**Kick-off: mobile UV disinfection robot**

Our building-services division looks after office lobbies and clinics. By night it wants a robot that drives itself round, disinfecting surfaces with UV light and spraying the floor. By day the same machine greets visitors, checks their temperature and gives them hand sanitizer. We will build 50 a year. It is a mid-priced product: cost counts, but not before safety.

**Work**
- Light both sides of an aisle in one pass, with at least 100 W of lamp power a side over a band at least 0.8 m high.
- Carry at least 7 L of floor disinfectant and 0.8 L of sanitizer, refilled without removing covers.
- Show a screen of at least 14 inches to standing visitors.
- Hold and power two handsets of 148 x 66 x 8 mm.

**Driving**
- At least 1.2 m/s, stopping within 1 m.
- Thresholds of 5 mm and ramps of 1 in 20.
- Turn round in a corridor 1.1 m wide.

**Size and supply**
- At most 550 mm wide, 900 mm long and 1,900 mm high; at most 130 kg filled.
- 24 V, 400 W, four hours on a charge. IP20, indoors.
- The docks are already chosen. They feed 29 V at 20 A upwards into two contacts at 28 mm centres, 44 mm above the floor.

**Safety**
- No UV light while anybody is within 3 m, on any side. A stop button within easy reach.
- A leak must not reach the electrics.
- People will lean on it. Aim for the stability test of IEC 61010-1, taken at shoulder height: a push of 20 % of its weight, applied at 1.4 m, must not overturn it.

Site staff must be able to change a battery or a drive without dismantling the rest.

# The design

## What the brief comes down to

The robot is tall, narrow and pushed by people, so weight belongs low. I design for 118 kg filled, or 1,158 N. Three cases size the drive:

- Stopping at 1.5 m/s²: 118 × 1.5 = 177 N. From 1.35 m/s that takes 1.35² / (2 × 1.5) = 0.61 m.
- A ramp of 1 in 20: 1,158 / 20 = 58 N.
- A 5 mm threshold under the front casters.

## Choosing the layout

| Choice | Taken | Rejected, and why |
|---|---|---|
| Driven wheels | Two at mid-length, four swivel casters | Two at the tail, 195 mm behind the middle: the nose then sweeps 660 mm and needs a 1.32 m corridor |
| Their mounting | Sprung, 18 mm down and 6 mm up | Rigid: at the foot of a 1 in 20 ramp the floor falls 4.8 mm away from them, and they lose their grip |
| Lamps | A fixed bank on each flank | One bank: every aisle needs two passes |
| Disinfectant tank | On the tower's floor | On the top shelf: 8.6 kg raised 835 mm lifts the centre of mass by 61 mm |
| Curved covers | Vacuum formed | Injection moulded: large steel tools for 50 sets a year |

The base holds battery, drives and navigation. The tower bolts onto it with eight M6 screws through two hollow bars. The tank and spray parts are lowest in the tower, then power, then computers.

## Keeping the wheels on the floor

Each gear case slides in bronze bushes on two upright rods, under two springs. A spring gives about 110 N at ride height, and each tyre carries 285 N. The level stop then needs a friction of 177 / 570 = 0.31.

At a ramp's foot the springs stretch 4.8 mm and each tyre loses about 39 N. A stop at 1.5 m/s² while coming downhill there needs 235 / 492 = 0.48, and at the 1.0 m/s² set below (118 + 58) / 492 = 0.36. Dry rubber at 0.6 holds that, but a wet floor doesn't, so the robot keeps to 0.5 m/s on a floor it has sprayed. At a ramp's crest the wheel rises 4.8 of its 6 mm.

The casters stand as far out as they can swivel, about 2 mm from the rear skirt's inner face.

## From motor to tyre

Accelerating at 1.5 m/s² up the ramp takes (177 + 58) × 0.1 / 2 = 11.8 N m a wheel, before rolling drag. The 200 W motor gives 0.62 N m at 3,100 rpm. A 6:1 planetary head and a 20 to 80 tooth spur stage make 24:1. At 88 % that yields 13 N m and 129 rpm, or 1.35 m/s on a 200 mm tyre. The peak is 30 N m.

On the threshold, the front casters' 324 N call for about 187 N of thrust. Rated torque gives 260 N, and dry tyres hold 342 N.

The tyre overhangs the outer 6003 bearing by 41 mm, and the bearings are 25 mm apart. The outer one carries 285 × 66 / 25 = 752 N, well inside its static rating of about 3 kN. Should a push tip the whole weight onto one tyre, it carries 3.1 kN, which is about the rating itself. The 17 mm axle sees 285 × 41 / 482 = 24 MPa there.

The brake's 0.35 N m becomes about 8 N m at the wheel. Holding on the ramp needs 2.9 N m.

## Light without people in it

Four 30 W tubes, 894.6 mm long, stand 88 mm apart on each flank before a bright aluminium trough. Two contactors in series feed them. These close only at a standstill, after four radar sensors have found nobody for 10 s.

Each radar points equally sideways, endways and down. A level line straight out is then 54.6° off its axis at a flank and 55.0° at an end. With a field of 110°, or 55° to each side, neighbouring fields would meet with nothing to spare. I therefore take radars of 120°, which leave 5°; whether that is enough, the test must show.

## Water above a battery

The tank stands in a tray with a leak probe and a drain to the floor. Pump, filter and valves stand in a pan that empties into that tray. A tray 30 mm deep would hold only about 1.1 L around the tank, and leave a large leak to the drain, which has a 4 mm bore. The tray is therefore 105 mm deep. A holed tank shares its level with the tray, and below the rim the two hold 212 × 428 × 102 mm less 0.7 L of plastic and rounded corners, or 8.5 L. That is more than the tank's nominal 8 L. The straps spread to pass the tray, and its rim stays 2 mm clear of the rear cover.

The sanitizer has trays of its own, as alcohol must not meet a chlorine disinfectant. The bottle's is printed in one piece with its cradle and holds (111 × 245 - 7,200) × 57 mm³, or 1.1 L, around the bottle. A small one under the gel pump drains into it.

## Pieces, materials and processes

| Pieces | Material | Process, and what it asks |
|---|---|---|
| End skins, tower covers, roof | ABS | Vacuum formed, trimmed and painted; shapes must release from one-sided tools |
| Niche frame, drip tray, sanitizer trays, stop button's seat, mast, handset stands | PA12 | Powder printed; no tools, so ribs and bosses are free |
| Floor plate | 6061, 6 mm | Laser cut, then tapped in a jig |
| Walls, deck, shelves, panels, lamp brackets | 5052, 1.5 to 4 mm | Laser cut, bent where needed; inside radius equals thickness |
| Gear cases, motor plates | 6061 | Milled; bearing seats bored true |
| Gears, axles, guide rods | 42CrMo4 | Turned; gears hobbed |
| Adapter plate, drive brackets | S235, zinc plated | Laser cut, bent where needed |
| Posts, rails, load bars | 6063 | Sawn extrusion |
| Tank straps | Stainless 304 | Laser cut and bent; resists splashes |

Bought in are battery, gear motors, servo drives, casters, lasers, thermal camera, computers, 15.6-inch display, lamps, pumps and valves.

## Leads and hoses

Power climbs one rear post and data the other, through grommets in the adapter plate and the shelves. Each gear motor's two leads are free to follow its suspension. Spray hoses run down inside the rear skirt and leave it above the nozzles, whose carriers are screwed to steel stays on the floor plate. A small knock there therefore goes into the chassis.

## Building it and getting back in

Floor plate, walls and bulkhead come first, then bumper, casters, rear skirt and deck. The battery slides in from the rear. Drive modules are finished on the bench and hung on the walls from outside. The frame is bolted on, then loaded from the rear with tank and shelves. Covers and roof follow, and the tubes and their surrounds go on last.

In service the side skins and the upper end skins pull off their magnets. With their leads unplugged, the battery then leaves by the rear after four screws in its door, and a drive module sideways after three nuts and four screws. The tank is filled through the rear door, and the sanitizer bottle is reached there too.

## Checked against the brief

The larger battery, the power board's splash cover and the wider, longer base that I call for are not yet in the model that follows, and they hold up its release.

| Target | Verdict |
|---|---|
| 100 W a side, 0.8 m band | Met, with stops on the way, as the lamps light only at a standstill: 120 W, 0.86 m of lit glass |
| 7 L and 0.8 L, covers left on | Disinfectant met: a nominal 8 L, drawn with 7.5 L inside, through the door. Sanitizer: 1 L, but its bottle stands 0.36 m inside the door and must be lifted out over the left nozzle's hose; to be tested |
| Screen, handsets | Met: 15.6 inches, centred at 1.24 m; both handsets held and powered |
| Temperature check | Not shown: a thermal camera is fitted, but its error at skin temperature must be worked out, and a reference source added if it needs one |
| 1.2 m/s | Met: 1.35 m/s |
| Stop within 1 m | 0.61 m on the flat and 0.72 m downhill, plus reaction time; to be tested |
| 5 mm threshold, 1 in 20 ramp | Driving met by calculation on dry floors; stopping downhill to be tested |
| 1.1 m corridor | Met: the drip tray sweeps a circle of 0.94 m |
| 550 x 900 x 1,900 mm | Met: 500 x 815 x 1,712 mm |
| 130 kg | Met: 118 kg |
| 24 V, 400 W, four hours | Met on paper with a new battery: 1,840 Wh / 400 W = 4.6 h; 4.2 h with every tower and core load on (434 W). **Missed** once it has aged to 80 %: 3.7 h, or 3.4 h with those loads on, so a new pack must hold 434 × 4 / 0.8 = 2,170 Wh; its fit is to be worked out |
| Dock | Met: contacts at the given places |
| IP20 | To be tested |
| No UV within 3 m of people | To be tested, above all where radar fields meet |
| Stop button | Met: from the sides and rear at 1.48 m. From the front a visitor would have to reach 0.7 m over drip tray and roof, so a second button stands beside the niche, at 1.0 m |
| Leaks kept from electrics | To be tested with a full tank and a full bottle; by calculation the trays hold 8.5 L for the tank's 8 L, and 1.1 L for the bottle's 1 L. **Missed** in the base, where no tray guards the spray hoses: the right one passes within 70 mm of the bare power board, which needs a splash cover that isn't in the model yet |
| Stability | **Missed**: 20 % of the weight is 232 N, but 1,158 × 0.206 / 1.4 = 170 N tips it sideways about a tyre's middle, and at most 1,158 × 0.175 / 1.4 = 145 N tips it forwards about the front casters when they trail |
| Battery and drive changes | Met |
| Mid-priced | Not costed; open until parts and labour are priced for 50 a year |

The stability shortfall comes from the narrow track and the short distance between the casters. The springs also let the tower lean, so I expect it to overturn sideways at 120 to 140 N, still to be tested. A wider and longer base is the real cure. Even with the tower leaning, it must keep every tipping line at least 0.2 × 1.4 = 0.28 m from the centre of mass. The tyres' middles then stand more than 560 mm apart, so the buyer must first lift the 550 mm limit.

Other weak spots:

- The drip tray stands 105 mm ahead of the bumper, so a table edge at its height would meet the tray first. An ultrasonic sensor in the front cover, just below the tray, makes the core stop the drives before that. How surely it sees a thin edge is still to be tested.
- The bumper has 6 mm left after it trips. At 1.5 m/s² that stops only a creep of 0.13 m/s; above that the laser must protect.
- The rear door has no stop when open and can swing against the cover. It needs a check strap, still to be drawn.
- A stop at 1.5 m/s² down the ramp acts like 2.0 m/s² on the flat. I expect the rear casters to lift from about 1.8 m/s², still to be tested. Down the ramps marked in its map the core therefore brakes at 1.0 m/s² and keeps to 1.2 m/s, which takes 1.2² / 2 = 0.72 m.

design.py (build123d, millimetres) builds the pieces and their assembly, and ends with product, the parts list, where each made piece names the folder of its shop programs. Its other words: bodies: what moves as one, the first standing still; joins: how the copies of a body hold; joints: a tree, each at 0 in the pose drawn; stops: copies that meet at the end of a range; couples: gears, screws, belts and cables; rolls: how it runs on the floor; springs: their two ends; cables: drawn only; order: each copy with the way it comes from, and how far; show: about six seconds of the product at work; along: threaded on before the wire is fixed; yearly: how many are made in a year; spec: the ratings, loads, sizes and flows of such a product; drives: what moves each axis. Part 1 of 5:

FILE: design.py
"""Mobile UV disinfection and screening robot: a lamp tower on a two-wheel laser-guided base. The front is -y."""
import math
from functools import cache

from build123d import *


def four(x, y):
    """The corners of a centred rectangle."""
    return [(x, y), (-x, y), (-x, -y), (x, -y)]


def both(*spots):
    """Each spot and its mirror image in x."""
    return [(side * x, y) for x, y in spots for side in (1, -1)]


def on_arc(radius, angle, end):
    """A spot on the front (end -1) or rear (end 1) arc, so many degrees off the centre line."""
    return radius * math.sin(math.radians(angle)), end * (END_Y + radius * math.cos(math.radians(angle)))


# ---- Threads and their holes
PITCH = {2.5: 0.45, 3: 0.5, 4: 0.7, 5: 0.8, 6: 1, 8: 1.25}
CLEAR = {2.5: 2.9, 3: 3.4, 4: 4.5, 5: 5.5, 6: 6.6, 8: 9}
CLINCH = {3: (4.2, 6.3, 1.5), 5: (6.4, 8.7, 2), 6: (8.7, 11, 4)}  # hole, body, height
INSERT = {3: 4, 4: 6}  # length

# ---- Base skins: both ends are barrels about upright axes, cut off by the flat flanks
END_Y, BELT_R, TOP_R, SKIRT_R = 40, 310, 290, 293
SKIRT_Z, BELT_Z, BASE_H = 42, (140, 235), 383
SKIN, SEAM, SIDE_X, SEAM_X, FLANK_R, BRIM_R = 3, 0.8, 240, 234, 7, 2
SLOT_Z, SLOT_END = (177, 222), -105
NOTCH_W, NOTCH_TOP, NOTCH_R = 256, 82, 24
HATCH_Y, HATCH_Z = (88, 196), 347
ROUTED_R = 3  # inside corners left by the router
DISC_Z, DISC_D, DISC_T, RING_D, RING_BORE, RING_T = 203, 190, 4, 206, 175, 6
DISC_BOARD_D, DISC_SCREWS, DISC_PLUG, DISC_PLUG_D = 172, both((55, 0)), (0, 47), 24
RING_SCREWS = four(66, 66)
REAR_SPLIT = 150  # between rear skirt and battery skin
GRIP, GRIP_R = (60, 20), 9  # finger notch in the battery skin
SONAR_Z, SONAR_D, SONAR_ANGLES = 120, 18, (7, -7, 13, -13)
NOZZLE_R, NOZZLE_ANGLE, NOZZLE_Z, HOSE_Z, HOSE_R, HOSE_HOLE = 325, 46, 54, 126, 297, 14
NOZZLE_BLOCK, NOZZLE_ROOM, TONGUE_T, NOZZLE_BOSS_D, SKIRT_PLAY = 26, 12, 7, 24, 0.5
STAY_R, STAY_W, STAY_T, STAY_FOOT, STAY_SPOTS = 293, 36, 5, 55, both((10, 45))
NOZZLE_BOSS_Z = NOZZLE_Z + NOZZLE_BLOCK / 2
NOZZLE_SCREWS = both((6, NOZZLE_BLOCK / 2))
GLUE_LINE, CLEAT_ANGLE, CLEAT_SPOTS = 0.2, 30, both((10, -265))
LOCATOR_Y, LOCATOR_WEB, LOCATOR_IN, LOCATOR_PLAY = 105, 6, 10, 0.4
SILL_T, SILL_Y, SILL_X = 5, -231, 212

# ---- Chassis
FLOOR_Z, FLOOR_T, FLOOR_R, FLOOR_X = 150, 6, 280, 228
FLOOR_TOP = FLOOR_Z + FLOOR_T
BAY_H, DECK_T, DECK_L, DECK_W, DECK_R = 40.7, 4, 614.8, 437, 285
DECK_TOP = BASE_H - BAY_H
DECK_Z = DECK_TOP - DECK_T
WALL_X, WALL_T, WALL_H, WALL_Y, WALL_LIP = 125, 3, DECK_Z - FLOOR_TOP, (-165, 280), 97.5
WALL_SCREWS = both(*[(108, y) for y in (-152, 0, 152, 261)])
WALL_WAY, WALL_WAY_Z, MOTOR_WAY = (56, 40), 282, (96, 126)
BULK_X, BULK_Y, BULK_FLAT, BULK_SWEEP, BULK_SCREWS = 177, -197, 85, 30, both((45, -212))
CHEEK_X = BULK_X + 3
BAR_X, BAR_W, BAR_L, BAR_HOLES = 159.5, 30, 340, (-146, -73, 73, 146)
DECK_NUTS = both(*[(BAR_X, y) for y in (*BAR_HOLES, 0)], (202.5, 63.5)) + four(73, 292) + four(85.7, 194.5) + four(185, 194.5)
DECK_WAY, HOSE_WAY, FLOOR_WAY, CORE_WAY_Y = (172, 222), (203, 215), (150, 238), -160
GROMMET_D, SMALL_GROMMET_D = 35, 18
BATTERY, BATTERY_Y = (190, 396, 175), 80
BATTERY_SCREWS = both((108, 195), (108, 300))  # x, z
ANGLE_SPOTS, MAGNET_UP, MAGNET_T = [(-21, 6), (-21, -6)], 18, 5
ANGLE_X = SIDE_X - SKIN - MAGNET_T
DECK_ANGLES_Y, FLOOR_ANGLES_Y = (-140, 20, 140), (-165, 165)
CASTERS, CASTER_PLATE, CASTER_SPOTS, CASTER_D, CASTER_T, TRAIL = four(170, 195), 60, four(23, 23), 75, 4.5, 20  # as far out as they swivel inside the skins
HANGER_Y, HANGER_SCREWS, HANGER_Z, HANGER_WAY_Z = 255, both((14, -232)), 95, 118
LASER_Z, LASER_SCREW_Z, LASER_PLATE_SCREWS = 200, 275, both((66, 248), (66, 292))
LASER_WAY_X, LASER_WAY_Z, LASER_SOCKET = 106, 255, (57, 35)  # the leads pass the bulkhead's wings beside the core; M12 sockets: x, and how far before the laser's back
CORE_Z, SERVO_Z, SPEAKERS = 260, 296, both((192, -60))
# The power board stands on the outside of the right wall, behind the magnet-held skins; its x runs rearward and its y up
BOARD_T, STANDOFF_H, POWER_BOARD, POWER_BOARD_MID, POWER_SPOTS = 1.6, 10, (104, 160), (208, 248), four(46, 74) + both((46, 16)) + [(-8, -24)]
POWER_PLUGS = {"battery": (32, 37), "dock": (-38, 2), "right drive": (-38, 62), "left drive": (21, 12), "core": (-42, 33), "lamps": (5, -12), "tower": (38, -4)}

# ---- Bumper mechanism
# The bumper stands further out than it gives, so an upright obstacle never reaches the fixed skin above it
BUMP, BUMP_PROUD, BUMP_Z, BUMP_T, LEDGE_T, LEDGE_R = 8, 10, 166, 3, 8, 282
BUMP_Y = -END_Y - BUMP_PROUD
BUMP_POSTS, BUMP_SENSORS = both((70, -275), (190, -202)), both((48, -240), (212, -186))
BUMP_SPRING = {"wire": 0.8, "outer": 8, "active_coils": 10, "free_length": 33, "fitted_length": 25}
SENSOR_L, SENSOR_GAP, ROCK = 30, 0.8, 2  # the outer slots let the plate rock under a push at a corner
SENSOR_Z = BUMP_Z - SENSOR_GAP - SENSOR_L
TRIP, TRIP_WINDOW = 2, 14  # the travel that lays a sensor half bare
BUMP_SEATS, SEAT_SPOTS = both((110, -215)), both((10, 6))
LEDGE_SCREWS = [(x, y - BUMP_PROUD) for x, y in (on_arc(293, a, -1) for a in (-42, -15, 15, 42))]
SKIRT_SCREWS = [on_arc(271, a, 1) for a in (-52, -25, 25, 52)]

# ---- Drive module, as it stands on the +x side
WHEEL_D, WHEEL_W, TRACK = 200, 50, 412
RIM_D, BEAD_W, BEAD_STRETCH, BEAD_SQUEEZE = 100, 36, 3, 3  # the bead of a 200 x 50 tyre, stretched over its seat and squeezed by about 1 kN
RIM_LIP_D, RIM_LIP_T, RIM_BORE, RIM_THREAD, RIM_LEAD_IN = 116, 4, 76, 10, 2
RIM_L = RIM_LIP_T + BEAD_W
BEAD_SCREWS = [(44 * math.cos(math.radians(a)), 44 * math.sin(math.radians(a))) for a in range(0, 360, 60)]
AXLE_Z = WHEEL_D / 2
MODULE, GEAR_TEETH, PINION_TEETH, PLANETARY, BACKLASH = 1.25, 80, 20, 6, 0.1
MESH = MODULE * (GEAR_TEETH + PINION_TEETH) / 2
GEAR_W, GEAR_HUB, PINION_W, AXLE_D, SHAFT_D = 12, 15, 13, 17, 12
CASE_X, CASE_T, CASE_R, EAR_Y, EAR_H, LID_T, LID_END = 145, 32, 62, 118, 56, 14, 93
GEAR_ROOM, PINION_ROOM, PINION_DEPTH = 106, 32, 22
BEARING_D, BEARING_W, SEAL_D, SEAL_W, LID_BORE, PILOT_D = 35, 10, 30, 7, 29, 26  # bearing 6003, seal 20 x 30 x 7
BEARING_SEAT, AXLE_SEAT, GEAR_BORE = BEARING_D + 0.01, AXLE_D + 0.01, AXLE_D + 0.03  # H7 and k6: only the turning rings are pressed
END_FLOAT = 0.2  # of the two bearings between their shoulders
AXLE_CAP_D, AXLE_CAP_T, AXLE_CAP_PILOT, AXLE_CAP_ROOM = 58, 5, (LID_BORE - 0.2, 3), (24, 3)  # pilot and room: diameter, and length from the joint face
CAP_CORD, CAP_GROOVE = 1.5, (33, 1.2)  # O-ring 29 x 1.5, squeezed by 20 %
AXLE_CAP_SCREWS, AXLE_CAP_THREAD = [(23 * math.cos(math.radians(a)), 23 * math.sin(math.radians(a))) for a in range(60, 360, 120)], 8
LID_SCREWS = [(57.5 * math.cos(math.radians(a)), 57.5 * math.sin(math.radians(a))) for a in range(60, 360, 60)] + [(88, 21), (88, -21)]
DOWELS, HEAD_SCREWS = [(0, 57.5), (0, -57.5)], four(14, 14)
RIM_SCREWS = [(21 * math.cos(math.radians(a)), 21 * math.sin(math.radians(a))) for a in range(0, 360, 72)]
AXLE_END, SEAL_LAND, FLANGE_D, FLANGE_T, SPIGOT_D, WEB_T = 34.7, 8, 56, 6, 25, 8
SHOULDER_X = CASE_X + GEAR_HUB + BEARING_W
ROD_X, ROD_Y, ROD_D, ROD_GUIDE_D, BUSH_D, BUSH_L = CASE_X + CASE_T / 2, 104, 12, 18, 16, 15
DROOP, RISE, BUFFER_H = 18, 6, 6
BRACKET_T, BRACKET_W, BRACKET_Z, ARCH_W, ARCH_TOP = 4, 280, (44, 254), 184, 172
BRACKET_OUT, BRIDGE_W, BRIDGE_LEG, BRIDGE_THREAD = ROD_X + 14 - WALL_X, 238, 38, 18
MODULE_WAY_Y = -BRACKET_W / 2 - 3  # nothing of the front stands behind this, so the module draws out sideways
ROD_L = BRACKET_Z[1] - BRACKET_Z[0] - 2 * BRACKET_T
ROD_RUN = EAR_H + DROOP + RISE + 2 * BUFFER_H
MODULE_STUDS, MODULE_SCREWS = [(-60, 228), (0, 228), (60, 228)], both((128, 182), (128, 215))  # y, z
# 110 N a spring and 285 N a tyre, half of the weight in all: the tyres hold the stop of 1.5 m/s2 at a friction of 0.3, and the rear casters stay down in it
WHEEL_SPRING = {"wire": 2.8, "outer": 25, "active_coils": 14, "free_length": 149, "fitted_length": 122}
HEAD_D, HEAD_L, MOTOR_D, MOTOR_L, BRAKE_L, ENCODER_L = 52, 50, 57, 90, 30, 20
MOTOR_SOCKETS, SOCKET_OUT = {"power": (21, 64), "feedback": (15, 30)}, 34  # M17 and M12 round plugs: diameter, distance behind the gearbox

# ---- Tower covers
TOWER_X, FLANK_Y, TOWER_Z, BAND_Z, EAVE_Z, ROOF_Z = 238, 205, 383.5, 1113, 1422, 1432
PANEL_T, PANEL_LIP = 1.5, 140
SCREEN, SCREEN_Z, RECESS_Y, RECESS_W, DRAFT = (344, 194), 1239, 254, 354, 4
SCREEN_R = 8.5  # corners for a long cutter
NICHE_W, NICHE_Z, NICHE_Y = 166, (790, 1091), -290
NICHE_H = NICHE_Z[1] - NICHE_Z[0]
NICHE_SCREWS, DISPENSER_SCREWS, TRAY_SCREWS = both((89, 40), (89, 260)), both((62, 264)), both((65, 12), (65, 27))
DISPENSER_Z, TRAY_OUT, SPOUT_Y, EYE_X, GEL_PUMP_Z = (232, 297), 175, -22, 35, 244
SPOUT_PATH, TRAY_BACK = [(0, 12), (0, -9), (-18, -9), (-26, -40)], 32
GEL_WAY, EYE_WAY = (0, DISPENSER_Z[1] - 12), (EYE_X, GEL_PUMP_Z + 18)
GEL_TRAY, GEL_TRAY_T, GEL_DRAIN = ((-48, 48), (SKIN, 82), (190, 212)), 2, (-40, 40)
TRAY_SONAR_Z = 742  # it looks ahead below the drip tray
LAMP_Z, LAMP_X, LAMPS_Y, TUBE_D, TUBE_L = 905, 218, (-132, -44, 44, 132), 26, 894.6
WINDOW, SURROUND = (364, 912), (396, 924, 2)
SURROUND_SCREWS = both(*[(191, 225 * k) for k in range(-2, 3)])
RIB_T, RIB_X, RIB_LEG, RIBS_FRONT, RIBS_HEAD = 10, 205, 18, (402, 760, 1105), (1119, 1395)
HOOK_D, HOOK_L, HOOK_HEAD, KEYHOLE_D, HEAD_DROP = 5.5, 2, (8.5, 2.4), 11, 10  # shoulder screws DIN 923 M4 in keyholes
FRONT_DROP = HEAD_DROP + RIBS_HEAD[0] - RIBS_FRONT[-1]  # the ribs at the seam share a keyhole
COVER_X = 150
COVER_SCREWS = both(*[(COVER_X, z) for z in (450, 905, 1360)])
CLIP_T, CLIP_BARREL = 0.5, 5  # clip nuts on the side panels' rear lips
SPACER_D, SPACER_BORE, SPACER_L = 16, 6, RECESS_Y - SKIN - FLANK_Y - CLIP_T
REAR_RECESS_Z, DOOR_Z, DOOR_X, DOOR_T, DOOR_LAP = (435, 1380), (460, 1170), 140, 2, 12
HINGE_X, HINGES_Z, HINGE_SPOTS, LOCK_AT = 144, (580, 1050), {"fixed": 16, "door": -23}, (-108, 815)
LOCK_D, LOCK_FLATS, LOCK_L, LOCK_BORE, LOCK_PLAY = 19, 16, 4.9, 12.1, 0.3  # a 19 mm cam lock in its double-D cut-out of 19.3 x 16.3
FANS, FAN_SPOTS, DOOR_SWITCH_AT = both((60, 1300)), four(35.75, 35.75), (-60, 1182)  # 80 mm fans

# ---- Tower frame and what it carries
ADAPTER_T, ROOF_PLATE_T, SHELF_T, POST, RAIL, POST_X = 6, 3, 2, 30, 20, 178
POST_Y = FLANK_Y - PANEL_T - POST / 2
ADAPTER_TOP, ROOF_PLATE_Z = BASE_H + ADAPTER_T, ROOF_Z - SKIN - ROOF_PLATE_T
POST_L, CROSS_L, SIDE_L = ROOF_PLATE_Z - ADAPTER_TOP, 2 * POST_X - POST, 2 * POST_Y - POST
PROFILE = {POST: (4.1, 2.2, 8.25, 6, 6.8), RAIL: (3.1, 1.8, 5.5, 3.9, 4.2)}  # half mouth, lip, half slot, half core, bore
LEVELS = (650, 1000, 1225)
WET_Z, POWER_Z, DATA_Z = (z + SHELF_T for z in LEVELS)
SHELF, SHELF_SCREWS, RISER, SHELF_WAY = (310, 398), four(120, POST_Y), (130, 158), (25, -162)
HOLDER_GAP, PEG_X, LAMP_ANGLE_T, TROUGH_T, BALLAST_Z, LEAD_X = 930, -10, 2, 0.8, 780, 161.5
# A radar presence sensor stands on each lip of both side panels, out of the lamps' light, and looks through the ABS cover before it, whose paint holds no metal.
# Each looks sideways, endways and down at equal angles, so the four fields of 120 degrees overlap all round the robot
WATCH_TILT, WATCH_TURN, WATCH_AT = 55, 45, (200, 1362)
WATCH_T, WATCH_FOOT, WATCH_UP, WATCH_SPOTS = 1.5, 21, 16, [(14, 8), (14, -8)]
TANK, TRAY_T, STRAPS_Y, STRAP_X, DRAIN_AT = (200, 240, 185), 2.6, (-60, 60), 140, (60, 142)
FILLER_Y, FILLER_UP, FILLER_D = 220, 205, 42
# With a holed tank standing in it, the leak tray holds the whole tankful; its rim passes inside the straps and the rear cover
TRAY, TRAY_Y, PAN, PAN_AT, PAN_DRAIN = (210, 426, 105), 28.5, (138, 338, 50), (39, 27), (38, 156)
PORT_UP, BOTTLE_AT, BOTTLE_D, CRADLE_SPOTS = 36, (-85, -105), 90, [(0, 56), (0, -56)]
BOTTLE_TRAY, BOTTLE_TRAY_AT = (116, 250, 60), (-9, 49)  # its middle is given from the bottle's axis
DIN_Y, DIN_SCREWS = 80, both((95, 0))
RELAY_BOARD, RELAY_BOARD_Y, RELAY_SPOTS = (130, 70), -85, four(60, 30)
RELAY_PLUGS = {name: (45 - 13 * k, -29) for k, name in enumerate(("spray pump", "right valve", "left valve", "gel pump", "level", "leak", "hand", "computer"))}
RELAY_PLUGS |= {name: (x, 29) for name, x in (("right fan", 40), ("spray supply", 27), ("supply", 0), ("left fan", -40))}

# ---- On the roof
MAST_Y, MAST_H, MAST_FOOT, MAST_TOP, MAST_SPOTS = -302, 104, (114, 60), (56, 36), both((38, -4), (38, 28))
FRICTION_T, YOKE_T, EAR_X, TILT_AT, TILT = 1.5, 6, (5, 15), (-20, 17), 6
PAN_RANGE, TILT_RANGE, PAN_PIN_R, PAN_PIN_D, FRICTION_D = 45, 20, 11.5, 5, 17
PAN_Z = ROOF_Z + MAST_H + FRICTION_T
HOLDER_FACE, THERMAL_Z, THERMAL_SPOTS, CAMERA_Z = -23, 32, both((17, -8)), 82
THERMAL_LENS, LENS_D, LENS_L = (0, -6), 15, 19  # the glass stands low and far out: the colour camera hides nothing up to 45 degrees above its axis
THERMAL_BODY, THERMAL_SIDE_SCREW, HOLDER_W = (42, 28, 22), (-9, -14), 54
LEAD_CLIP_AT = (14, 48)  # the camera lead's clip in the mast: y, z
HANDSET, HANDSETS, HANDSET_UP, STAND_SPOTS = (148, 8, 66), both((127, -258)), 39, both((11, 0))
HANDSET_WAYS = both((43, -240))
STOP_AT, STOP_D, STOP_WAY_D, STOP_WALL, STOP_BLOCK = (66, 0), 22, 50, 4, (30, 40, 44)  # on the operator panel
FRONT_STOP_AT, STOP_SEAT = (32, 1000), (50, 34, 1.5, 3.5)  # on the front cover: angle, height; seat: flange, hub, reach before and behind the cover's face
ANTENNAS, ANTENNA_L = both((152, 170)), 280

# ---- Bought units that are screwed on from behind: size, thread, tapped holes
UNITS = {
    "Main laser": ((102, 84, 106), 5, both((35, 0))),
    "Low laser": ((60, 52, 60), 4, both((14, 0))),
    "Charge contacts": ((50, 84, 36), 4, both((14, 0))),
    "Core": ((160, 130, 66), 5, four(68, 48)),
    "Servo drive": ((110, 60, 34), 4, both((45, 0))),
    "Speaker": ((50, 50, 25), 4, both((18, 0))),
    "Ballast": ((40, 160, 30), 3, [(0, 70), (0, -70)]),
    "Spray pump": ((70, 130, 62), 4, four(26, 45)),
    "Filter": ((40, 44, 60), 4, both((12, 0))),
    "Spray tee": ((30, 24, 46), 4, both((9, 0))),
    "Spray valve": ((30, 40, 50), 4, [(0, 12), (0, -12)]),
    "Gel pump": ((56, 56, 44), 4, both((20, 0))),
    "Terminal strip": ((20, 270, 20), 4, [(0, 100), (0, -100)]),
    "Vision computer": ((170, 120, 44), 4, four(70, 45)),
    "Router": ((100, 80, 30), 4, both((38, 0))),
    "Ethernet switch": ((90, 60, 30), 4, both((34, 0))),
    "Display": ((360, 222, 22), 4, four(50, 50)),  # VESA 100
    "Door switch": ((44, 30, 14), 4, both((15, 0))),
    "Door actuator": ((44, 14, 17), 4, both((15, 0))),
    "Presence sensor": ((24, 30, 12), 3, [(0, 9), (0, -9)]),
    "Operator panel": ((200, 90, 22), 4, four(88, 33)),
    "Range sensor": ((48, 36, 44), 4, both((15, 0))),
}
PUMP_AT, PUMP_PORT_X, TEE_Y, VALVES_X, VALVE_Y = (60, -55), 15, 62, (75, 0), 134
WET_UNITS = [("Spray pump", *PUMP_AT), ("Filter", 0, PUMP_AT[1]), ("Spray tee", VALVES_X[0], TEE_Y), *[("Spray valve", x, VALVE_Y) for x in VALVES_X]]
POWER_UNITS = [("Terminal strip", 135, 0), ("Terminal strip", -135, 0)]
ETHERNET_AT, JACK, JACK_D, JACK_DEPTH = (-65, 95), (-43, 0, 15), 6, 2  # the switch, and on it the floor of its 12 V socket for a 5.5 barrel plug
DATA_UNITS = [("Vision computer", 0, -60), ("Router", 55, 95), ("Ethernet switch", *ETHERNET_AT)]
ROOF_UNITS = [("Operator panel", 0, 235), ("Range sensor", -160, -220)]
SWITCH_DROP, SWITCH_GAP = 8, 3  # the door switch's body hangs below its screws, and its underside faces the actuator
ACTUATOR_AT = (DOOR_SWITCH_AT[0], DOOR_SWITCH_AT[1] - SWITCH_DROP - SWITCH_GAP - (UNITS["Door switch"][0][1] + UNITS["Door actuator"][0][1]) / 2)
DIN_UNITS = {"Fuse block": ([80], 40, 60), "Lamp contactor": ([41, 4], 36, 70), "Converter": ([-35], 40, 100), "Safety relay": ([-79], 45, 110)}  # places, width, height

X, Y, Z = Vector(1, 0, 0), Vector(0, 1, 0), Vector(0, 0, 1)
CUT, KEEP = Mode.SUBTRACT, Mode.INTERSECT
SIDES = [Rot(0, 0, 0), Rot(0, 0, 180)]  # +x, -x
FRONT, REAR = Pos(0, -END_Y), Pos(0, END_Y) * Rot(0, 0, 180)


# ======== Features that many pieces share

def facing(point, way, across=None):
    """A place with its z along the way."""
    return Plane(point, x_dir=across, z_dir=way).location


def spots_at(place, spots):
    """Where a hole pattern lies in plan once it is placed."""
    return [tuple((place * Pos(*s)).position)[:2] for s in spots]


def block(xs, ys, zs, mode=Mode.ADD):
    with Locations((min(xs), min(ys), min(zs))):
        Box(*(abs(b - a) for a, b in (xs, ys, zs)), align=Align.MIN, mode=mode)


def bosses(d, spots, span, axis="z", mode=Mode.ADD):
    """Cylinders along an axis; a spot gives the other two coordinates in the order x, y, z."""
    mid = sum(span) / 2
    places = [{"x": Pos(mid, u, v) * Rot(0, 90, 0), "y": Pos(u, mid, v) * Rot(90, 0, 0), "z": Pos(u, v, mid)}[axis] for u, v in spots]
    with Locations(places):
        Cylinder(d / 2, abs(span[1] - span[0]), mode=mode)


def holes(d, spots, span, axis="z"):
    bosses(d, spots, span, axis, CUT)


def tapped_holes(d, spots, face, depth):
    """Blind threads along z, with the core hole three pitches deeper."""
    holes(d, spots, (face, face + depth))
    holes(d - PITCH[d], spots, (face, face + depth + math.copysign(3 * PITCH[d], depth)))


def pad(size, radius, centre, span, axis="z", mode=Mode.ADD):
    """A rounded rectangle, extruded along an axis."""
    with BuildSketch() as outline:
        with Locations(centre):
            RectangleRounded(*size, radius)
    plane = {"x": Plane.YZ.offset(min(span)), "y": Plane.XZ.offset(-max(span)), "z": Plane.XY.offset(min(span))}[axis]
    extrude(plane * outline.sketch, abs(span[1] - span[0]), mode=mode)


def turned(*profile, mode=Mode.ADD):
    """A profile of (radius, z), revolved about z."""
    with BuildSketch(Plane.XZ) as section:
        Polygon(*profile, align=None)
    revolve(section.sketch, Axis.Z, mode=mode)


def folded(t, *corners):
    """The section of bent sheet: one face runs through the corners, the metal lies to its left, the inside radius is t."""
    near = [Vector(c) for c in corners]
    left = [Z.cross((b - a).normalized()) for a, b in zip(near, near[1:])]
    far = [p + (m + n) * (t / (1 + m.dot(n))) for p, m, n in zip(near, left[:1] + left, left + left[-1:])]
    with BuildSketch() as section:
        Polygon(*near, *far[::-1], align=None)
        for p, q, m, n in zip(near[1:], far[1:], left, left[1:]):
            outside, inside = (p, q) if m.cross(n).Z > 0 else (q, p)
            fillet(section.vertices().sort_by_distance(outside)[0], 2 * t)
            fillet(section.vertices().sort_by_distance(inside)[0], t)
    return section.sketch


def plan(radius, half_width, corner=8):
    """The robot's outline: an arc at each end, between straight flanks."""
    y = END_Y + math.sqrt(radius ** 2 - half_width ** 2)
    with BuildSketch() as outline:
        with BuildLine():
            for s in (1, -1):
                ThreePointArc((s * half_width, s * y), (0, s * (END_Y + radius)), (-s * half_width, s * y))
                Line((s * half_width, -s * y), (s * half_width, s * y))
        make_face()
        fillet(outline.vertices(), corner)
    return outline.sketch


def wing_y(x):
    """The front of the bulkhead, swept back to leave the laser its 240 degrees."""
    return BULK_Y + max(abs(x) - BULK_FLAT, 0) * math.tan(math.radians(BULK_SWEEP))


CENTRE = [(0, 0)]


@cache
def ring(outer, bore, height):
    with BuildPart() as piece:
        bosses(outer, CENTRE, (0, height))
        if bore:
            holes(bore, CENTRE, (0, height))
    return piece.part


# ======== Base skins

def girth(z, inset=0):
    """The radius of a base end at a height: straight in the belt, drawn in on an arc above and below."""
    edge, rise, fall = (BELT_Z[1], BASE_H - BELT_Z[1], BELT_R - TOP_R) if z > BELT_Z[1] else (BELT_Z[0], BELT_Z[0] - SKIRT_Z, BELT_R - SKIRT_R)
    arc = (rise ** 2 + fall ** 2) / (2 * fall)
    past = 0 if BELT_Z[0] <= z <= BELT_Z[1] else z - edge
    return BELT_R - arc + math.sqrt((arc - inset) ** 2 - past ** 2)


@cache
def barrel(inset=0):
    """A base end as a solid about its own axis, run on above and below."""
    low, high = SKIRT_Z - 25, BASE_H + 25
    with BuildPart() as solid:
        with BuildSketch(Plane.XZ):
            with BuildLine():
                belt = Line((BELT_R - inset, BELT_Z[0]), (BELT_R - inset, BELT_Z[1]))
                shoulder = TangentArc(belt @ 1, (girth(high, inset), high), tangent=(0, 1))
                skirt = TangentArc(belt @ 0, (girth(low, inset), low), tangent=(0, -1))
                Polyline(shoulder @ 1, (0, high), (0, low), skirt @ 1)
            make_face()
        revolve(axis=Axis.Z)
    return solid.part


@cache
def flank(inset=0):
    """The +x side of the base as a solid, with its corners blended into the ends."""
    with BuildPart() as solid:
        add(Pos(0, -END_Y) * Rot(0, 0, 180) * barrel(inset))
        block((SIDE_X - 25, SIDE_X - inset), (-400, 0), (SKIRT_Z - 20, BASE_H + 20), KEEP)
        face = solid.faces().filter_by(Axis.X).sort_by(Axis.X)[-1]
        fillet([e for e in face.edges() if e.center().Y < -150], FLANK_R - inset)
        mirror(about=Plane.XZ)
    return solid.part


def end_shell(low, high, brim=BRIM_R):
    """brim: the blend of the top edge."""
    with BuildPart(mode=Mode.PRIVATE) as drum:
        add(barrel())
        block((-400, 400), (-400, 400), (low, high), KEEP)
        if brim:
            fillet(drum.faces().sort_by(Axis.Z)[-1].edges(), brim)
    add(drum.part)
    add(barrel(SKIN), mode=CUT)
    block((SEAM - SEAM_X, SEAM_X - SEAM), (-400, 0), (0, high + 1), KEEP)


def notch(more=0, mode=CUT):
    pad((NOTCH_W + 2 * more, 120 + 2 * more), NOTCH_R + more, (0, NOTCH_TOP - 60), (-400, 0), "y", mode)


def make_front_skin():
    with BuildPart() as skin:
        end_shell(SLOT_Z[1], BASE_H - SEAM)
    return skin.part


def make_bumper_skin():
    with BuildPart() as skin:
        end_shell(SKIRT_Z, SLOT_Z[0])
        notch()
    return skin.part


def make_notch_lip():
    """The returned edge round the low laser's opening."""
    with BuildPart() as lip:
        add(barrel(SKIN))
        add(barrel(SKIN + 7), mode=CUT)
        notch(6, KEEP)
        notch()
        block((-200, 200), (-400, 0), (0, SKIRT_Z), CUT)
    return lip.part


def make_battery_skin():
    with BuildPart() as skin:
        end_shell(REAR_SPLIT + SEAM, BASE_H - SEAM)
        pad((GRIP[0], 2 * GRIP[1]), GRIP_R, (0, REAR_SPLIT + SEAM), (-400, 0), "y", CUT)
    return skin.part


SKIRT_DRILLED = BELT_R - SKIRT_R + SKIN
SKIRT_HOLES = [(SONAR_D + 0.25, a, SONAR_Z) for a in SONAR_ANGLES]
SKIRT_HOLES += [(d, a, z) for d, z in ((HOSE_HOLE, HOSE_Z), (NOZZLE_BOSS_D + 2 * SKIRT_PLAY, NOZZLE_BOSS_Z)) for a in (NOZZLE_ANGLE, -NOZZLE_ANGLE)]


def make_rear_skirt():
    with BuildPart() as skin:
        end_shell(SKIRT_Z, REAR_SPLIT, brim=0)
        for d, angle, z in SKIRT_HOLES:
            with Locations(Rot(0, 0, angle) * Pos(0, -BELT_R, z) * Rot(90, 0, 0)):
                Cylinder(d / 2, 2 * SKIRT_DRILLED, mode=CUT)
    return skin.part


@cache
def make_right_skin():
    with BuildPart() as skin:
        add(flank())
        block((SEAM_X, SIDE_X + 1), (-400, 400), (SKIRT_Z, BASE_H - SEAM), KEEP)
        add(flank(SKIN), mode=CUT)
        through = (SEAM_X - 1, SIDE_X + 1)
        pad((200, SLOT_Z[1] - SLOT_Z[0]), ROUTED_R, (SLOT_END - 100, sum(SLOT_Z) / 2), through, "x", CUT)
        holes(CLEAR[3], [(y, DISC_Z + z) for y, z in DISC_SCREWS], through, "x")
        holes(CLEAR[2.5], [(y, DISC_Z + z) for y, z in RING_SCREWS], through, "x")
        holes(DISC_PLUG_D, [(0, DISC_Z + DISC_PLUG[1])], through, "x")
    return skin.part


def make_left_skin():
    with BuildPart() as skin:
        mirror(make_right_skin(), Plane.YZ)
        pad((HATCH_Y[1] - HATCH_Y[0], 80), ROUTED_R, (sum(HATCH_Y) / 2, HATCH_Z + 40), (-SIDE_X - 1, 1 - SEAM_X), "x", CUT)
    return skin.part


def make_service_hatch():  # the service socket behind it is left out
    with BuildPart() as hatch:
        with BuildSketch():
            RectangleRounded(HATCH_Y[1] - HATCH_Y[0] - 2 * SEAM, BASE_H - HATCH_Z - 2 * SEAM, ROUTED_R)
        extrude(amount=SKIN)
    return hatch.part


@cache
def make_light_ring():
    """Opal, and lit through its bore; the disc on it is opaque."""
    with BuildPart() as piece:
        add(ring(RING_D, RING_BORE, RING_T))
        holes(2.5, RING_SCREWS, (0, RING_T))
    return piece.part


def make_light_disc():
    return ring(DISC_D, 0, DISC_T)


@cache
def make_light_board():
    with BuildPart() as board:
        bosses(DISC_BOARD_D, CENTRE, (0, BOARD_T))
        holes(3.2, DISC_SCREWS, (0, BOARD_T))
    return board.part


def make_slot_roof():
    """Shuts the laser slot above, and holds the front skin's lower edge round; the opening in front of the laser is the skin's grip."""
    edge = SEAM_X - 3
    with BuildPart() as roof:
        with BuildSketch():
            with Locations((0, -END_Y)):
                Circle(BELT_R - SKIN)
            Polygon((-edge, -400), (edge, -400), *[(x, wing_y(x) - 1.5) for x in (edge, BULK_FLAT, -BULK_FLAT, -edge)], align=None, mode=KEEP)
            with Locations((0, BULK_Y)):
                RectangleRounded(108, 256, 10, mode=CUT)
        extrude(amount=4)
        block((-SIDE_X, SIDE_X), (MODULE_WAY_Y, 0), (0, 4), CUT)
    return roof.part


@cache
def make_slot_cheek():
    """Bonded to a side skin, it carries the bulkhead's wall on to the flank."""
    reach = SIDE_X - SKIN - CHEEK_X
    back = wing_y(CHEEK_X) - wing_y(SIDE_X - SKIN)
    with BuildPart() as cheek:
        with BuildSketch():
            Polygon((0, 0), (0, 24), (-3, 24), (-3, 1), (-reach, back + 2.5), (-reach, back), align=None)
        extrude(amount=32, both=True)
    return cheek.part


@cache
def make_slot_sill():
    """Bonded to a side skin, it carries the bumper's ledge on to the end of the laser slot."""
    edge = SIDE_X - SKIN
    with BuildPart() as sill:
        with BuildSketch():
            Polygon((edge, SILL_Y), *[(x, wing_y(x) - GLUE_LINE) for x in (edge, CHEEK_X)], (SILL_X, SILL_Y), align=None)
        extrude(amount=SILL_T / 2, both=True)
    return sill.part


@cache
def make_skin_locator():
    """Bonded inside a side skin, its jaws take the deck's edge and its web lies in a notch there; the origin is on that edge."""
    back, jaw = SIDE_X - SKIN - DECK_W / 2, DECK_T / 2 + 4
    gap = (DECK_T + LOCATOR_PLAY) / 2
    with BuildPart() as locator:
        with BuildSketch(Plane.XZ):
            upper = [(back, jaw), (-LOCATOR_IN, jaw), (-LOCATOR_IN, gap + 2), (4 - LOCATOR_IN, gap), (1, gap)]
            Polygon(*upper, *[(x, -z) for x, z in upper[::-1]], align=None)
        extrude(amount=12, both=True)
        with BuildSketch():
            SlotOverall(2 * (LOCATOR_IN - 1), LOCATOR_WEB)
        extrude(amount=jaw, both=True)
    return locator.part


@cache
def make_magnet_cleat():
    """Bonded inside an end skin, it lies on the deck's magnets, and its heel stops against the deck's edge."""
    with BuildPart() as cleat:
        block((-20, 20), (-BELT_R, -252), (-DECK_T, 6))
        block((-20, 20), (-BELT_R, -286), (0, 24))
        add(Pos(0, 0, -DECK_TOP) * barrel(SKIN), mode=KEEP)
        holes(2 * DECK_R, CENTRE, (-DECK_T, 0))
        holes(12.2, CLEAT_SPOTS, (0, 3))
    return cleat.part


STAYS = [REAR * Rot(0, 0, a) * Pos(0, -STAY_R, FLOOR_TOP) for a in (-NOZZLE_ANGLE, NOZZLE_ANGLE)]


def make_skirt_rib():
    with BuildPart() as rib:
        with BuildSketch():
            with Locations((0, END_Y)):
                Circle(BELT_R - SKIN)
                Circle(262, mode=CUT)
            with Locations((0, 290)):
                Rectangle(2 * SEAM_X - 4, 200, mode=KEEP)
        extrude(amount=INSERT[4])
        for at in CASTERS[:2]:
            pad((CASTER_PLATE + 4, CASTER_PLATE + 4), 9, at, (0, 6), mode=CUT)
        holes(5, SKIRT_SCREWS, (0, 6))
        with Locations([Pos(0, 0, -FLOOR_TOP) * at * Pos(0, STAY_T / 2) for at in STAYS]):
            Box(STAY_W + 2, STAY_T + 2, 20, mode=CUT)
        holes(9, both(on_arc(HOSE_R, NOZZLE_ANGLE, 1)), (0, 6))
    return rib.part


@cache
def make_nozzle_holder():
    """Its boss passes through the skirt and is screwed to the stay behind, so a kick goes into the chassis."""
    mid, root = (0, NOZZLE_BLOCK / 2), NOZZLE_R - STAY_R
    with BuildPart() as holder:
        bosses(20, CENTRE, (0, TONGUE_T))
        block((-10, 10), (0, root), (0, TONGUE_T))
        pad((NOZZLE_BLOCK, NOZZLE_BLOCK), 2, mid, (NOZZLE_ROOM, root), "y")
        add(Pos(0, NOZZLE_R, -NOZZLE_Z) * barrel(-SKIRT_PLAY), mode=CUT)
        bosses(NOZZLE_BOSS_D, [mid], (NOZZLE_ROOM, root), "y")
        chamfer(holder.edges().sort_by(Axis.Y)[-1], 0.5)
        holes(10.5, CENTRE, (0, TONGUE_T))
        holes(CLEAR[4], NOZZLE_SCREWS, (NOZZLE_ROOM, root), "y")
    return holder.part


@cache
def make_nozzle_stay():
    """Its foot lies on the floor plate, and its leg hangs inside the skirt."""
    low = NOZZLE_Z - FLOOR_TOP
    with BuildPart() as stay:
        extrude(Plane.YZ * folded(STAY_T, (STAY_FOOT, STAY_T), (0, STAY_T), (0, low + 3)), STAY_W / 2, both=True)
        holes(CLEAR[5], STAY_SPOTS, (0, STAY_T))
        holes(4, spots_at(Pos(0, low), NOZZLE_SCREWS), (0, STAY_T), "y")
    return stay.part


# ======== Tower covers; the curved ones are built about the axis of their arc, facing -y

@cache
def bow(height, inset=0, recess=None):
    """A tower end as a solid, run on past its trim lines. recess: the heights of a flat-bottomed, drafted pocket."""
    with BuildPart() as solid:
        bosses(2 * (TOP_R - inset), CENTRE, (-25, height + 25))
        if recess:
            with BuildSketch(Plane.XZ.offset(RECESS_Y - END_Y - inset)):
                with Locations((0, sum(recess) / 2)):
                    RectangleRounded(RECESS_W + 2 * inset, recess[1] - recess[0] + 2 * inset, 10 + inset)
            pocket = extrude(amount=80, taper=-DRAFT, mode=Mode.PRIVATE)
            add(pocket.fillet(SKIN + inset, pocket.faces().sort_by(Axis.Y)[-1].edges()), mode=CUT)
            fillet(solid.faces().filter_by(GeomType.CYLINDER).sort_by(SortBy.AREA)[-1].inner_wires()[0].edges(), 2 * SKIN - inset)
    return solid.part


def bow_shell(height, recess=None):
    add(bow(height, 0, recess))
    block((-TOP_R, TOP_R), (-400, END_Y - FLANK_Y - SEAM), (0, height), KEEP)
    add(bow(height, SKIN, recess), mode=CUT)


FRONT_H, HEAD_H, REAR_H = BAND_Z - TOWER_Z - 0.5, EAVE_Z - BAND_Z - 0.5, EAVE_Z - TOWER_Z - 0.5
HEAD_RECESS = (SCREEN_Z - BAND_Z - 103, SCREEN_Z - BAND_Z + 103)
REAR_RECESS = tuple(z - TOWER_Z for z in REAR_RECESS_Z)
DOORWAY = (2 * (DOOR_X - DOOR_LAP), DOOR_Z[1] - DOOR_Z[0] - 2 * DOOR_LAP)
FAN_D, FAN_T, GUARD_T = 76, 25, 3
INNER_GUARD_Y = RECESS_Y - SKIN - FAN_T - GUARD_T


def hinge_screws(leaf):
    return [(HINGE_X + HINGE_SPOTS[leaf], z + dz) for z in HINGES_Z for dz in (-15, 15)]


FAN_SCREWS = [(x + u, z + v) for x, z in FANS for u, v in FAN_SPOTS]
REAR_SCREWS = hinge_screws("fixed") + FAN_SCREWS + spots_at(Pos(*DOOR_SWITCH_AT), UNITS["Door switch"][2])


def make_front_cover():
    with BuildPart() as cover:
        bow_shell(FRONT_H)
        pad((NICHE_W, NICHE_H), ROUTED_R, (0, sum(NICHE_Z) / 2 - TOWER_Z), (-400, 0), "y", CUT)
        for d, angle, z in ((STOP_SEAT[1] + 0.4, *FRONT_STOP_AT), (SONAR_D + 0.25, 0, TRAY_SONAR_Z)):
            with Locations(Rot(0, 0, angle) * Pos(0, -TOP_R, z - TOWER_Z) * Rot(90, 0, 0)):
                Cylinder(d / 2, 20, mode=CUT)
    return cover.part


def make_head_cover():
    with BuildPart() as cover:
        bow_shell(HEAD_H, HEAD_RECESS)
        pad(SCREEN, SCREEN_R, (0, SCREEN_Z - BAND_Z), (-400, 0), "y", CUT)
    return cover.part


def make_rear_cover():
    with BuildPart() as cover:
        bow_shell(REAR_H, REAR_RECESS)
        pad(DOORWAY, 12, (0, sum(DOOR_Z) / 2 - TOWER_Z), (-400, 0), "y", CUT)
        holes(FAN_D, [(x, z - TOWER_Z) for x, z in FANS], (-400, 0), "y")
        holes(CLEAR[4], [(-x, z - TOWER_Z) for x, z in REAR_SCREWS], (-400, 0), "y")
        holes(CLEAR[6], [(x, z - TOWER_Z) for x, z in COVER_SCREWS], (-400, 0), "y")
    return cover.part


def make_cover_spacer():
    return ring(SPACER_D, SPACER_BORE, SPACER_L)


@cache
def make_clip_nut():
    throat, back = COVER_X - PANEL_LIP, -PANEL_T - CLIP_T
    with BuildPart() as clip:
        block((-throat - CLIP_T, 8), (-7, 7), (back, CLIP_T))
        block((-throat, 8), (-7, 7), (-PANEL_T, 0), CUT)
        bosses(7.5, CENTRE, (back - CLIP_BARREL, back))
        holes(5, CENTRE, (back - CLIP_BARREL, 0))
        holes(CLEAR[6], CENTRE, (0, CLIP_T))
    return clip.part


@cache
def make_cover_rib():
    """Bonded inside a curved cover; the shoulder screws in its legs hang in the side panels' keyholes, and the roof keeps the covers down."""
    foot = END_Y - FLANK_Y
    with BuildPart() as rib:
        with BuildSketch():
            Circle(TOP_R)
            Circle(TOP_R - 22, mode=CUT)
            with Locations(both((RIB_X, foot - 50))):
                Rectangle(RIB_LEG, 100)
            Circle(TOP_R - SKIN, mode=KEEP)
            with Locations((0, foot - 100)):
                Rectangle(2 * RIB_X + RIB_LEG, 200, mode=KEEP)
            with Locations((0, foot)):  # passes the display
                RectangleRounded(UNITS["Display"][0][0] + 4, 2 * (RECESS_Y - 1 - FLANK_Y), 3, mode=CUT)
        extrude(amount=RIB_T / 2, both=True)
        holes(5, both((RIB_X, 0)), (foot - 11, foot), "y")
    return rib.part


WATCH_FEET = [facing((WATCH_AT[0], end * FLANK_Y, WATCH_AT[1]), Y * end, X.rotate(Axis.Y, WATCH_TURN)) for end in (1, -1)]
WATCH_SEAT = Rot(0, WATCH_TILT, 0) * Pos(-WATCH_UP, 0, WATCH_T)
WATCH_L, WATCH_W, WATCH_H = UNITS["Presence sensor"][0]


@cache
def make_side_panel():
    with BuildPart() as panel:
        extrude(folded(PANEL_T, (PANEL_LIP, -FLANK_Y), (TOWER_X, -FLANK_Y), (TOWER_X, FLANK_Y), (PANEL_LIP, FLANK_Y)), REAR_H)
        mid, through = LAMP_Z - TOWER_Z, (TOWER_X - PANEL_T, TOWER_X)
        pad(WINDOW, 3, (0, mid), through, "x", CUT)
        holes(CLINCH[3][0], [(y, mid + z) for y, z in SURROUND_SCREWS], through, "x")
        holes(CLEAR[5], [(POST_X, z - TOWER_Z) for z in PANEL_SCREWS_Z + DISPLAY_SCREWS_Z], (-FLANK_Y, FLANK_Y), "y")
        with BuildSketch(Plane.XZ):  # keyholes in both lips, as one panel serves either side
            for heights, drop in ((RIBS_FRONT, FRONT_DROP), (RIBS_HEAD, HEAD_DROP)):
                with Locations([(RIB_X, z - TOWER_Z + drop / 2) for z in heights]):
                    SlotOverall(drop + HOOK_D, HOOK_D + 0.5, rotation=90)
                with Locations([(RIB_X, z - TOWER_Z + drop) for z in heights]):
                    Circle(KEYHOLE_D / 2)
        extrude(amount=FLANK_Y, both=True, mode=CUT)
        holes(CLEAR[6], [(x, z - TOWER_Z) for x, z in COVER_SCREWS[::2]], (-FLANK_Y, FLANK_Y), "y")
        with Locations([Pos(0, 0, -TOWER_Z) * foot for foot in WATCH_FEET]), Locations(WATCH_SPOTS):
            Cylinder(CLEAR[3] / 2, 4 * PANEL_T, mode=CUT)
    return panel.part


@cache
def make_lamp_surround():
    with BuildPart() as surround:
        pad(SURROUND[:2], 3, (0, 0), (0, SURROUND[2]))
        pad(WINDOW, 3, (0, 0), (0, SURROUND[2]), mode=CUT)
        holes(CLEAR[3], SURROUND_SCREWS, (0, SURROUND[2]))
    return surround.part


PANEL_SCREWS_Z, DISPLAY_SCREWS_Z = (470, 905, 1350), (SCREEN_Z - 57, SCREEN_Z + 57)


@cache
def crown(inset=0):
    """The roof as a solid, top at z = 0, run on below its trim line."""
    with BuildPart() as solid:
        extrude(Pos(0, 0, -24) * plan(TOP_R + 1 - inset, TOWER_X + 1 - inset, 12 - inset), 24 - inset, dir=Z, taper=DRAFT)
        fillet(solid.faces().sort_by(Axis.Z)[-1].edges(), 6 - inset)
    return solid.part


def roof_holes():
    """Holes through roof and roof plate, by diameter."""
    screws = spots_at(Pos(0, MAST_Y), MAST_SPOTS) + [s for at in HANDSETS for s in spots_at(Pos(*at), STAND_SPOTS)]
    screws += [s for name, x, y in ROOF_UNITS for s in spots_at(Pos(x, y), UNITS[name][2])]
    ways = [(x, y) for _, x, y in ROOF_UNITS] + [(0, MAST_Y + LEAD_CLIP_AT[0])]
    stop = spots_at(Pos(*ROOF_UNITS[0][1:]), [STOP_AT])
    return {CLEAR[4]: screws, 6.5: ANTENNAS, SMALL_GROMMET_D: ways + HANDSET_WAYS, STOP_WAY_D: stop}


def make_roof():
    with BuildPart() as roof:
        add(crown())
        block((-400, 400), (-400, 400), (EAVE_Z - ROOF_Z, 1), KEEP)
        add(crown(SKIN), mode=CUT)
        for d, spots in roof_holes().items():
            holes(d, spots, (-SKIN, 0))
        holes(16, four(POST_X, POST_Y), (-SKIN, 0))  # for the post screws' heads
    return roof.part


def double_d(play=0):
    """The section of the cam lock's barrel: its two flats keep it from turning with the key."""
    with BuildSketch() as section:
        Circle((LOCK_D + play) / 2)
        Rectangle(LOCK_FLATS + play, 2 * LOCK_D, mode=KEEP)
    return section.sketch


def make_rear_door():
    mid = sum(DOOR_Z) / 2
    with BuildPart() as door:
        pad((2 * DOOR_X, DOOR_Z[1] - DOOR_Z[0]), 8, (0, 0), (0, DOOR_T), "y")
        holes(CLEAR[4], [(x, z - mid) for x, z in hinge_screws("door") + spots_at(Pos(*ACTUATOR_AT), UNITS["Door actuator"][2])], (0, DOOR_T), "y")
        extrude(Plane.XZ * Pos(LOCK_AT[0], LOCK_AT[1] - mid) * double_d(LOCK_PLAY), DOOR_T, dir=Y, mode=CUT)
        with BuildSketch(Plane.XZ):
            with Locations((0, -250)), GridLocations(100, 14, 2, 8):
                SlotOverall(84, 6)
        extrude(amount=-DOOR_T, mode=CUT)
    return door.part


# ======== Dispenser; the origin is the middle of the niche's lower rear edge

def make_niche_frame():
    axis, mid = [(0, -END_Y - NICHE_Y)], (0, NICHE_H / 2)
    with BuildPart() as frame:
        pad((NICHE_W + 24, NICHE_H + 16), 8, mid, (-50, 0), "y")
        holes(2 * (TOP_R - 2 * SKIN), axis, (-20, NICHE_H + 20))
        pad((NICHE_W + 6, NICHE_H + 6), ROUTED_R + 3, mid, (-50, 0), "y")
        bosses(10, NICHE_SCREWS, (-50, 0), "y")
        bosses(2 * (TOP_R - SKIN), axis, (-20, NICHE_H + 20), mode=KEEP)
        pad((NICHE_W, NICHE_H), ROUTED_R, mid, (-50, 0), "y", CUT)
        holes(5, NICHE_SCREWS, (-9, 0), "y")
    return frame.part


def make_niche_back():
    with BuildPart() as back:
        pad((NICHE_W + 30, NICHE_H + 10), 6, (0, NICHE_H / 2), (0, SKIN), "y")
        pump = spots_at(Pos(0, GEL_PUMP_Z), UNITS["Gel pump"][2])
        holes(CLEAR[4], NICHE_SCREWS + DISPENSER_SCREWS + TRAY_SCREWS + pump, (0, SKIN), "y")
        holes(12, [GEL_WAY, EYE_WAY], (0, SKIN), "y")
    return back.part


def make_dispenser_head():
    low, high = DISPENSER_Z
    with BuildPart() as head:
        block((-80, 80), (-36, 0), DISPENSER_Z)
        front = head.faces().sort_by(Axis.Y)[0]
        fillet(front.edges().sort_by(Axis.Z)[1:] + head.edges().filter_by(Axis.Y).group_by(Axis.Z)[-1], 8)
        offset(amount=-3, openings=head.faces().sort_by(Axis.Y)[-1])
        bosses(10, DISPENSER_SCREWS, (-34, 0), "y")
        holes(5, DISPENSER_SCREWS, (-9, 0), "y")
        holes(8.1, [(0, SPOUT_Y), (EYE_X, SPOUT_Y)], (low, low + 3))
    return head.part


def make_drip_tray():
    """Under a leaning hand it bears on the niche's sill."""
    with BuildPart() as tray:
        block((-80, 80), (-TRAY_OUT, 0), (0.3, 10))
        fillet(tray.edges().filter_by(Axis.Z).group_by(Axis.Y)[0], 22)
        well = (6 - TRAY_OUT, -TRAY_BACK - 2)
        pad((148, well[1] - well[0]), 16, (0, sum(well) / 2), (7.5, 10), mode=CUT)
        block((-80, 80), (-TRAY_BACK, 0), (10, 37))
        fillet(tray.edges().filter_by(Axis.X).group_by(Axis.Z)[-1].sort_by(Axis.Y)[0], 4)
        block((-54, 54), (-28, 0), (9, 33), CUT)
        holes(5, TRAY_SCREWS, (-9, 0), "y")
    return tray.part


def make_gel_tray():
    """Under the gel pump, whose screws hold it; it drains into the bottle's tray."""
    (left, right), (back, front), (low, high) = GEL_TRAY
    t = GEL_TRAY_T
    with BuildPart() as tray:
        block((left, right), (back, front), (low, high))
        block((left + t, right - t), (back + t, front - t), (low + t, high), CUT)
        block((-27, 27), (back, back + t), (low, GEL_PUMP_Z + 24))
        bosses(10, [GEL_DRAIN], (low - 12, low + t))
        holes(7, [GEL_DRAIN], (low - 12, low + t))
        holes(CLEAR[4], spots_at(Pos(0, GEL_PUMP_Z), UNITS["Gel pump"][2]), (back, back + t), "y")
    return tray.part


def make_stop_seat():
    """Gives the front stop button flat faces on the curved cover; its flange takes the push."""
    flange, hub, out, back = STOP_SEAT
    with BuildPart() as seat:
        bosses(flange, CENTRE, (-2, out))
        bosses(2 * TOP_R, [(0, -TOP_R)], (-flange, flange), "y", CUT)
        bosses(hub, CENTRE, (-back, out))
        holes(STOP_D + 0.3, CENTRE, (-back, out))
    return seat.part

# ======== Camera mount and handset stands

def make_mast():
    """A hollow pyramid with an upright front; the origin lies under the pan axis."""
    front = -MAST_TOP[1] / 2
    with BuildPart() as mast:
        for wall, heights, mode in ((0, (0, MAST_H), Mode.ADD), (3, (9, MAST_H - 6), CUT)):
            for z in heights:
                width, depth = (a + (b - a) * z / MAST_H for a, b in zip(MAST_FOOT, MAST_TOP))
                with BuildSketch(Plane.XY.offset(z)):
                    with Locations((0, front + depth / 2)):
                        RectangleRounded(width - 2 * wall, depth - 2 * wall, 5 - wall)
            loft(ruled=True, mode=mode)
        pad((44, 40), 8, (0, 10), (0, 9), mode=CUT)
        holes(5, MAST_SPOTS, (0, 9))
        holes(6.3, CENTRE, (MAST_H - 6, MAST_H))
        with BuildSketch(Plane.XY.offset(MAST_H)):  # the stop pin's slot
            with BuildLine(mode=Mode.PRIVATE):
                sweep_of_pin = CenterArc((0, 0), PAN_PIN_R, -90 - PAN_RANGE + 1, 2 * PAN_RANGE - 2)
            SlotArc(sweep_of_pin, PAN_PIN_D + 0.5)
        extrude(amount=-6, mode=CUT)
        pad((14, 24), 6, (0, MAST_H - 24), (-50, -10), "x", CUT)  # camera lead
        holes(CLEAR[4], [(0, LEAD_CLIP_AT[1])], (front, front + 3), "y")
    return mast.part


def make_friction_washer():
    return ring(FRICTION_D, 6.4, FRICTION_T)


def yoke_plan():
    with BuildSketch() as outline:
        with Locations((0, -7)):
            RectangleRounded(2 * EAR_X[1], 44, EAR_R)
    return outline.sketch


EAR_L, EAR_R, YOKE_H = 18, 1, TILT_AT[1] + 9.5  # the ear's top corners stop the tilt


def make_pan_yoke():
    with BuildPart() as yoke:
        extrude(yoke_plan(), YOKE_T)
        pad((EAR_X[1] - EAR_X[0], EAR_L), EAR_R, (sum(EAR_X) / 2, TILT_AT[0]), (YOKE_T, YOKE_H))
        holes(6, CENTRE, (0, YOKE_T))
        holes(PAN_PIN_D - 0.02, [(0, -PAN_PIN_R)], (0, YOKE_T))
        holes(5.1, [TILT_AT], EAR_X, "x")
    return yoke.part


def make_camera_holder():
    """An open-backed box for the thermal camera, with the colour camera on its face; the origin is on the tilt axis."""
    with BuildPart() as holder:
        pad((HOLDER_W, 108), 6, (0, 66), (HOLDER_FACE, 6), "y")
        pad((HOLDER_W - 6, 99), 2, (0, 67), (HOLDER_FACE + 3, 6), "y", CUT)
        bosses(18, CENTRE, (-8, EAR_X[0]), "x")
        block((-8, EAR_X[0]), (-9, 6), (0, 13))
        holes(5.3, CENTRE, (-8, EAR_X[0]), "x")
        with BuildSketch(Plane.YZ.offset(-8)):
            RegularPolygon(4.1, 6, major_radius=False)
        extrude(amount=3, mode=CUT)
        side_screw = [(HOLDER_FACE + 3 - THERMAL_SIDE_SCREW[1], THERMAL_Z + THERMAL_SIDE_SCREW[0])]
        bosses(10, side_screw, (-HOLDER_W / 2, -THERMAL_BODY[0] / 2), "x")
        holes(CLEAR[3], side_screw, (-HOLDER_W / 2, 0), "x")
        holes(6.5, side_screw, (-HOLDER_W / 2, -THERMAL_BODY[0] / 2 - 3), "x")
        holes(LENS_D + 1, spots_at(Pos(0, THERMAL_Z), [THERMAL_LENS]), (HOLDER_FACE, HOLDER_FACE + 3), "y")
        holes(CLEAR[3], [(x, THERMAL_Z + z) for x, z in THERMAL_SPOTS], (HOLDER_FACE, HOLDER_FACE + 3), "y")
        holes(6.8, [(0, CAMERA_Z)], (HOLDER_FACE, HOLDER_FACE + 3), "y")  # 1/4-20 camera screw
        holes(10, [(0, CAMERA_Z - 22)], (HOLDER_FACE, HOLDER_FACE + 3), "y")
        holes(10, [(-4, 38)], (-28, -20), "x")
    return holder.part


@cache
def make_handset_stand():
    """The handset slides in from the side; a finger-tight set screw presses it against the lips."""
    face, top = -10, HANDSET_UP + HANDSET[2]
    with BuildPart() as stand:
        pad((34, 20), 8, (0, 0), (0, 10))
        bosses(15, CENTRE, (0, HANDSET_UP - 1))
        block((-22, 22), (face - 1.5, 4), (HANDSET_UP - 3, top + 2.3))
        bosses(12, [(0, top - HANDSET[2] / 2)], (0, 6), "y")
        block((-22, 22), (face, -1.5), (HANDSET_UP, top + 0.3), CUT)
        block((-22, 22), (face - 2, face), (HANDSET_UP + 2, top - 2), CUT)
        holes(5, [(0, top - HANDSET[2] / 2)], (-2, 6), "y")
        holes(5, STAND_SPOTS, (0, 8))
    return stand.part


# ======== Chassis

DECK_ANGLES = [side * Pos(ANGLE_X, s * y, DECK_TOP) for side, s in zip(SIDES, (1, -1)) for y in DECK_ANGLES_Y]
FLOOR_ANGLES = [side * Pos(ANGLE_X, y, FLOOR_Z) * Rot(180, 0, 0) for side in SIDES for y in FLOOR_ANGLES_Y]
BATTERY_STOPS = [Pos(x, BATTERY_Y - BATTERY[1] / 2, FLOOR_TOP) * Rot(0, 0, 90) for x in (72, -72)]
MOTOR_WAYS = four(*MOTOR_WAY)[::2]
LASER_SCREWS = spots_at(Pos(0, LASER_SCREW_Z), UNITS["Main laser"][2])
CLEATS = [end * Rot(0, 0, a) * Pos(0, 0, DECK_TOP) for end in (FRONT, REAR) for a in (CLEAT_ANGLE, -CLEAT_ANGLE)]
UNDER_DECK = [facing((*at, DECK_Z), -Z, Y) for at in SPEAKERS]


def make_floor_plate():
    through = (0, FLOOR_T)
    with BuildPart() as plate:
        extrude(plan(FLOOR_R, FLOOR_X), FLOOR_T, dir=Z)
        for s in (1, -1):
            pad((200, BRACKET_W + 8), 3, (s * (WALL_X + 99.5), 0), through, mode=CUT)  # wheel arch
        holes(GROMMET_D, MOTOR_WAYS, through)
        pad((100, 44), 8, (0, CORE_WAY_Y), through, mode=CUT)
        holes(SMALL_GROMMET_D, both(FLOOR_WAY), through)
        holes(CLEAR[5], WALL_SCREWS + BULK_SCREWS, through)
        holes(CLEAR[4], SKIRT_SCREWS, through)
        holes(8, BUMP_SENSORS, through)  # M8 x 1
        holes(5, [s for at in CASTERS for s in spots_at(Pos(*at), CASTER_SPOTS)], through)
        holes(5, [s for at in STAYS for s in spots_at(at, STAY_SPOTS)], through)
        holes(4, BUMP_POSTS + [s for at in FLOOR_ANGLES + BATTERY_STOPS for s in spots_at(at, ANGLE_SPOTS)], through)
        holes(4, [s for side in SIDES for s in spots_at(side, HANGER_SCREWS)], through)
        holes(3, [s for at in BUMP_SEATS for s in spots_at(Pos(*at), SEAT_SPOTS)], through)
    return plate.part


def on_wall(spots):
    """Spots at heights over the floor, in a wall's own coordinates."""
    return [(u, z - FLOOR_TOP) for u, z in spots]


WALL_WEB = (WALL_X - WALL_T, WALL_X)
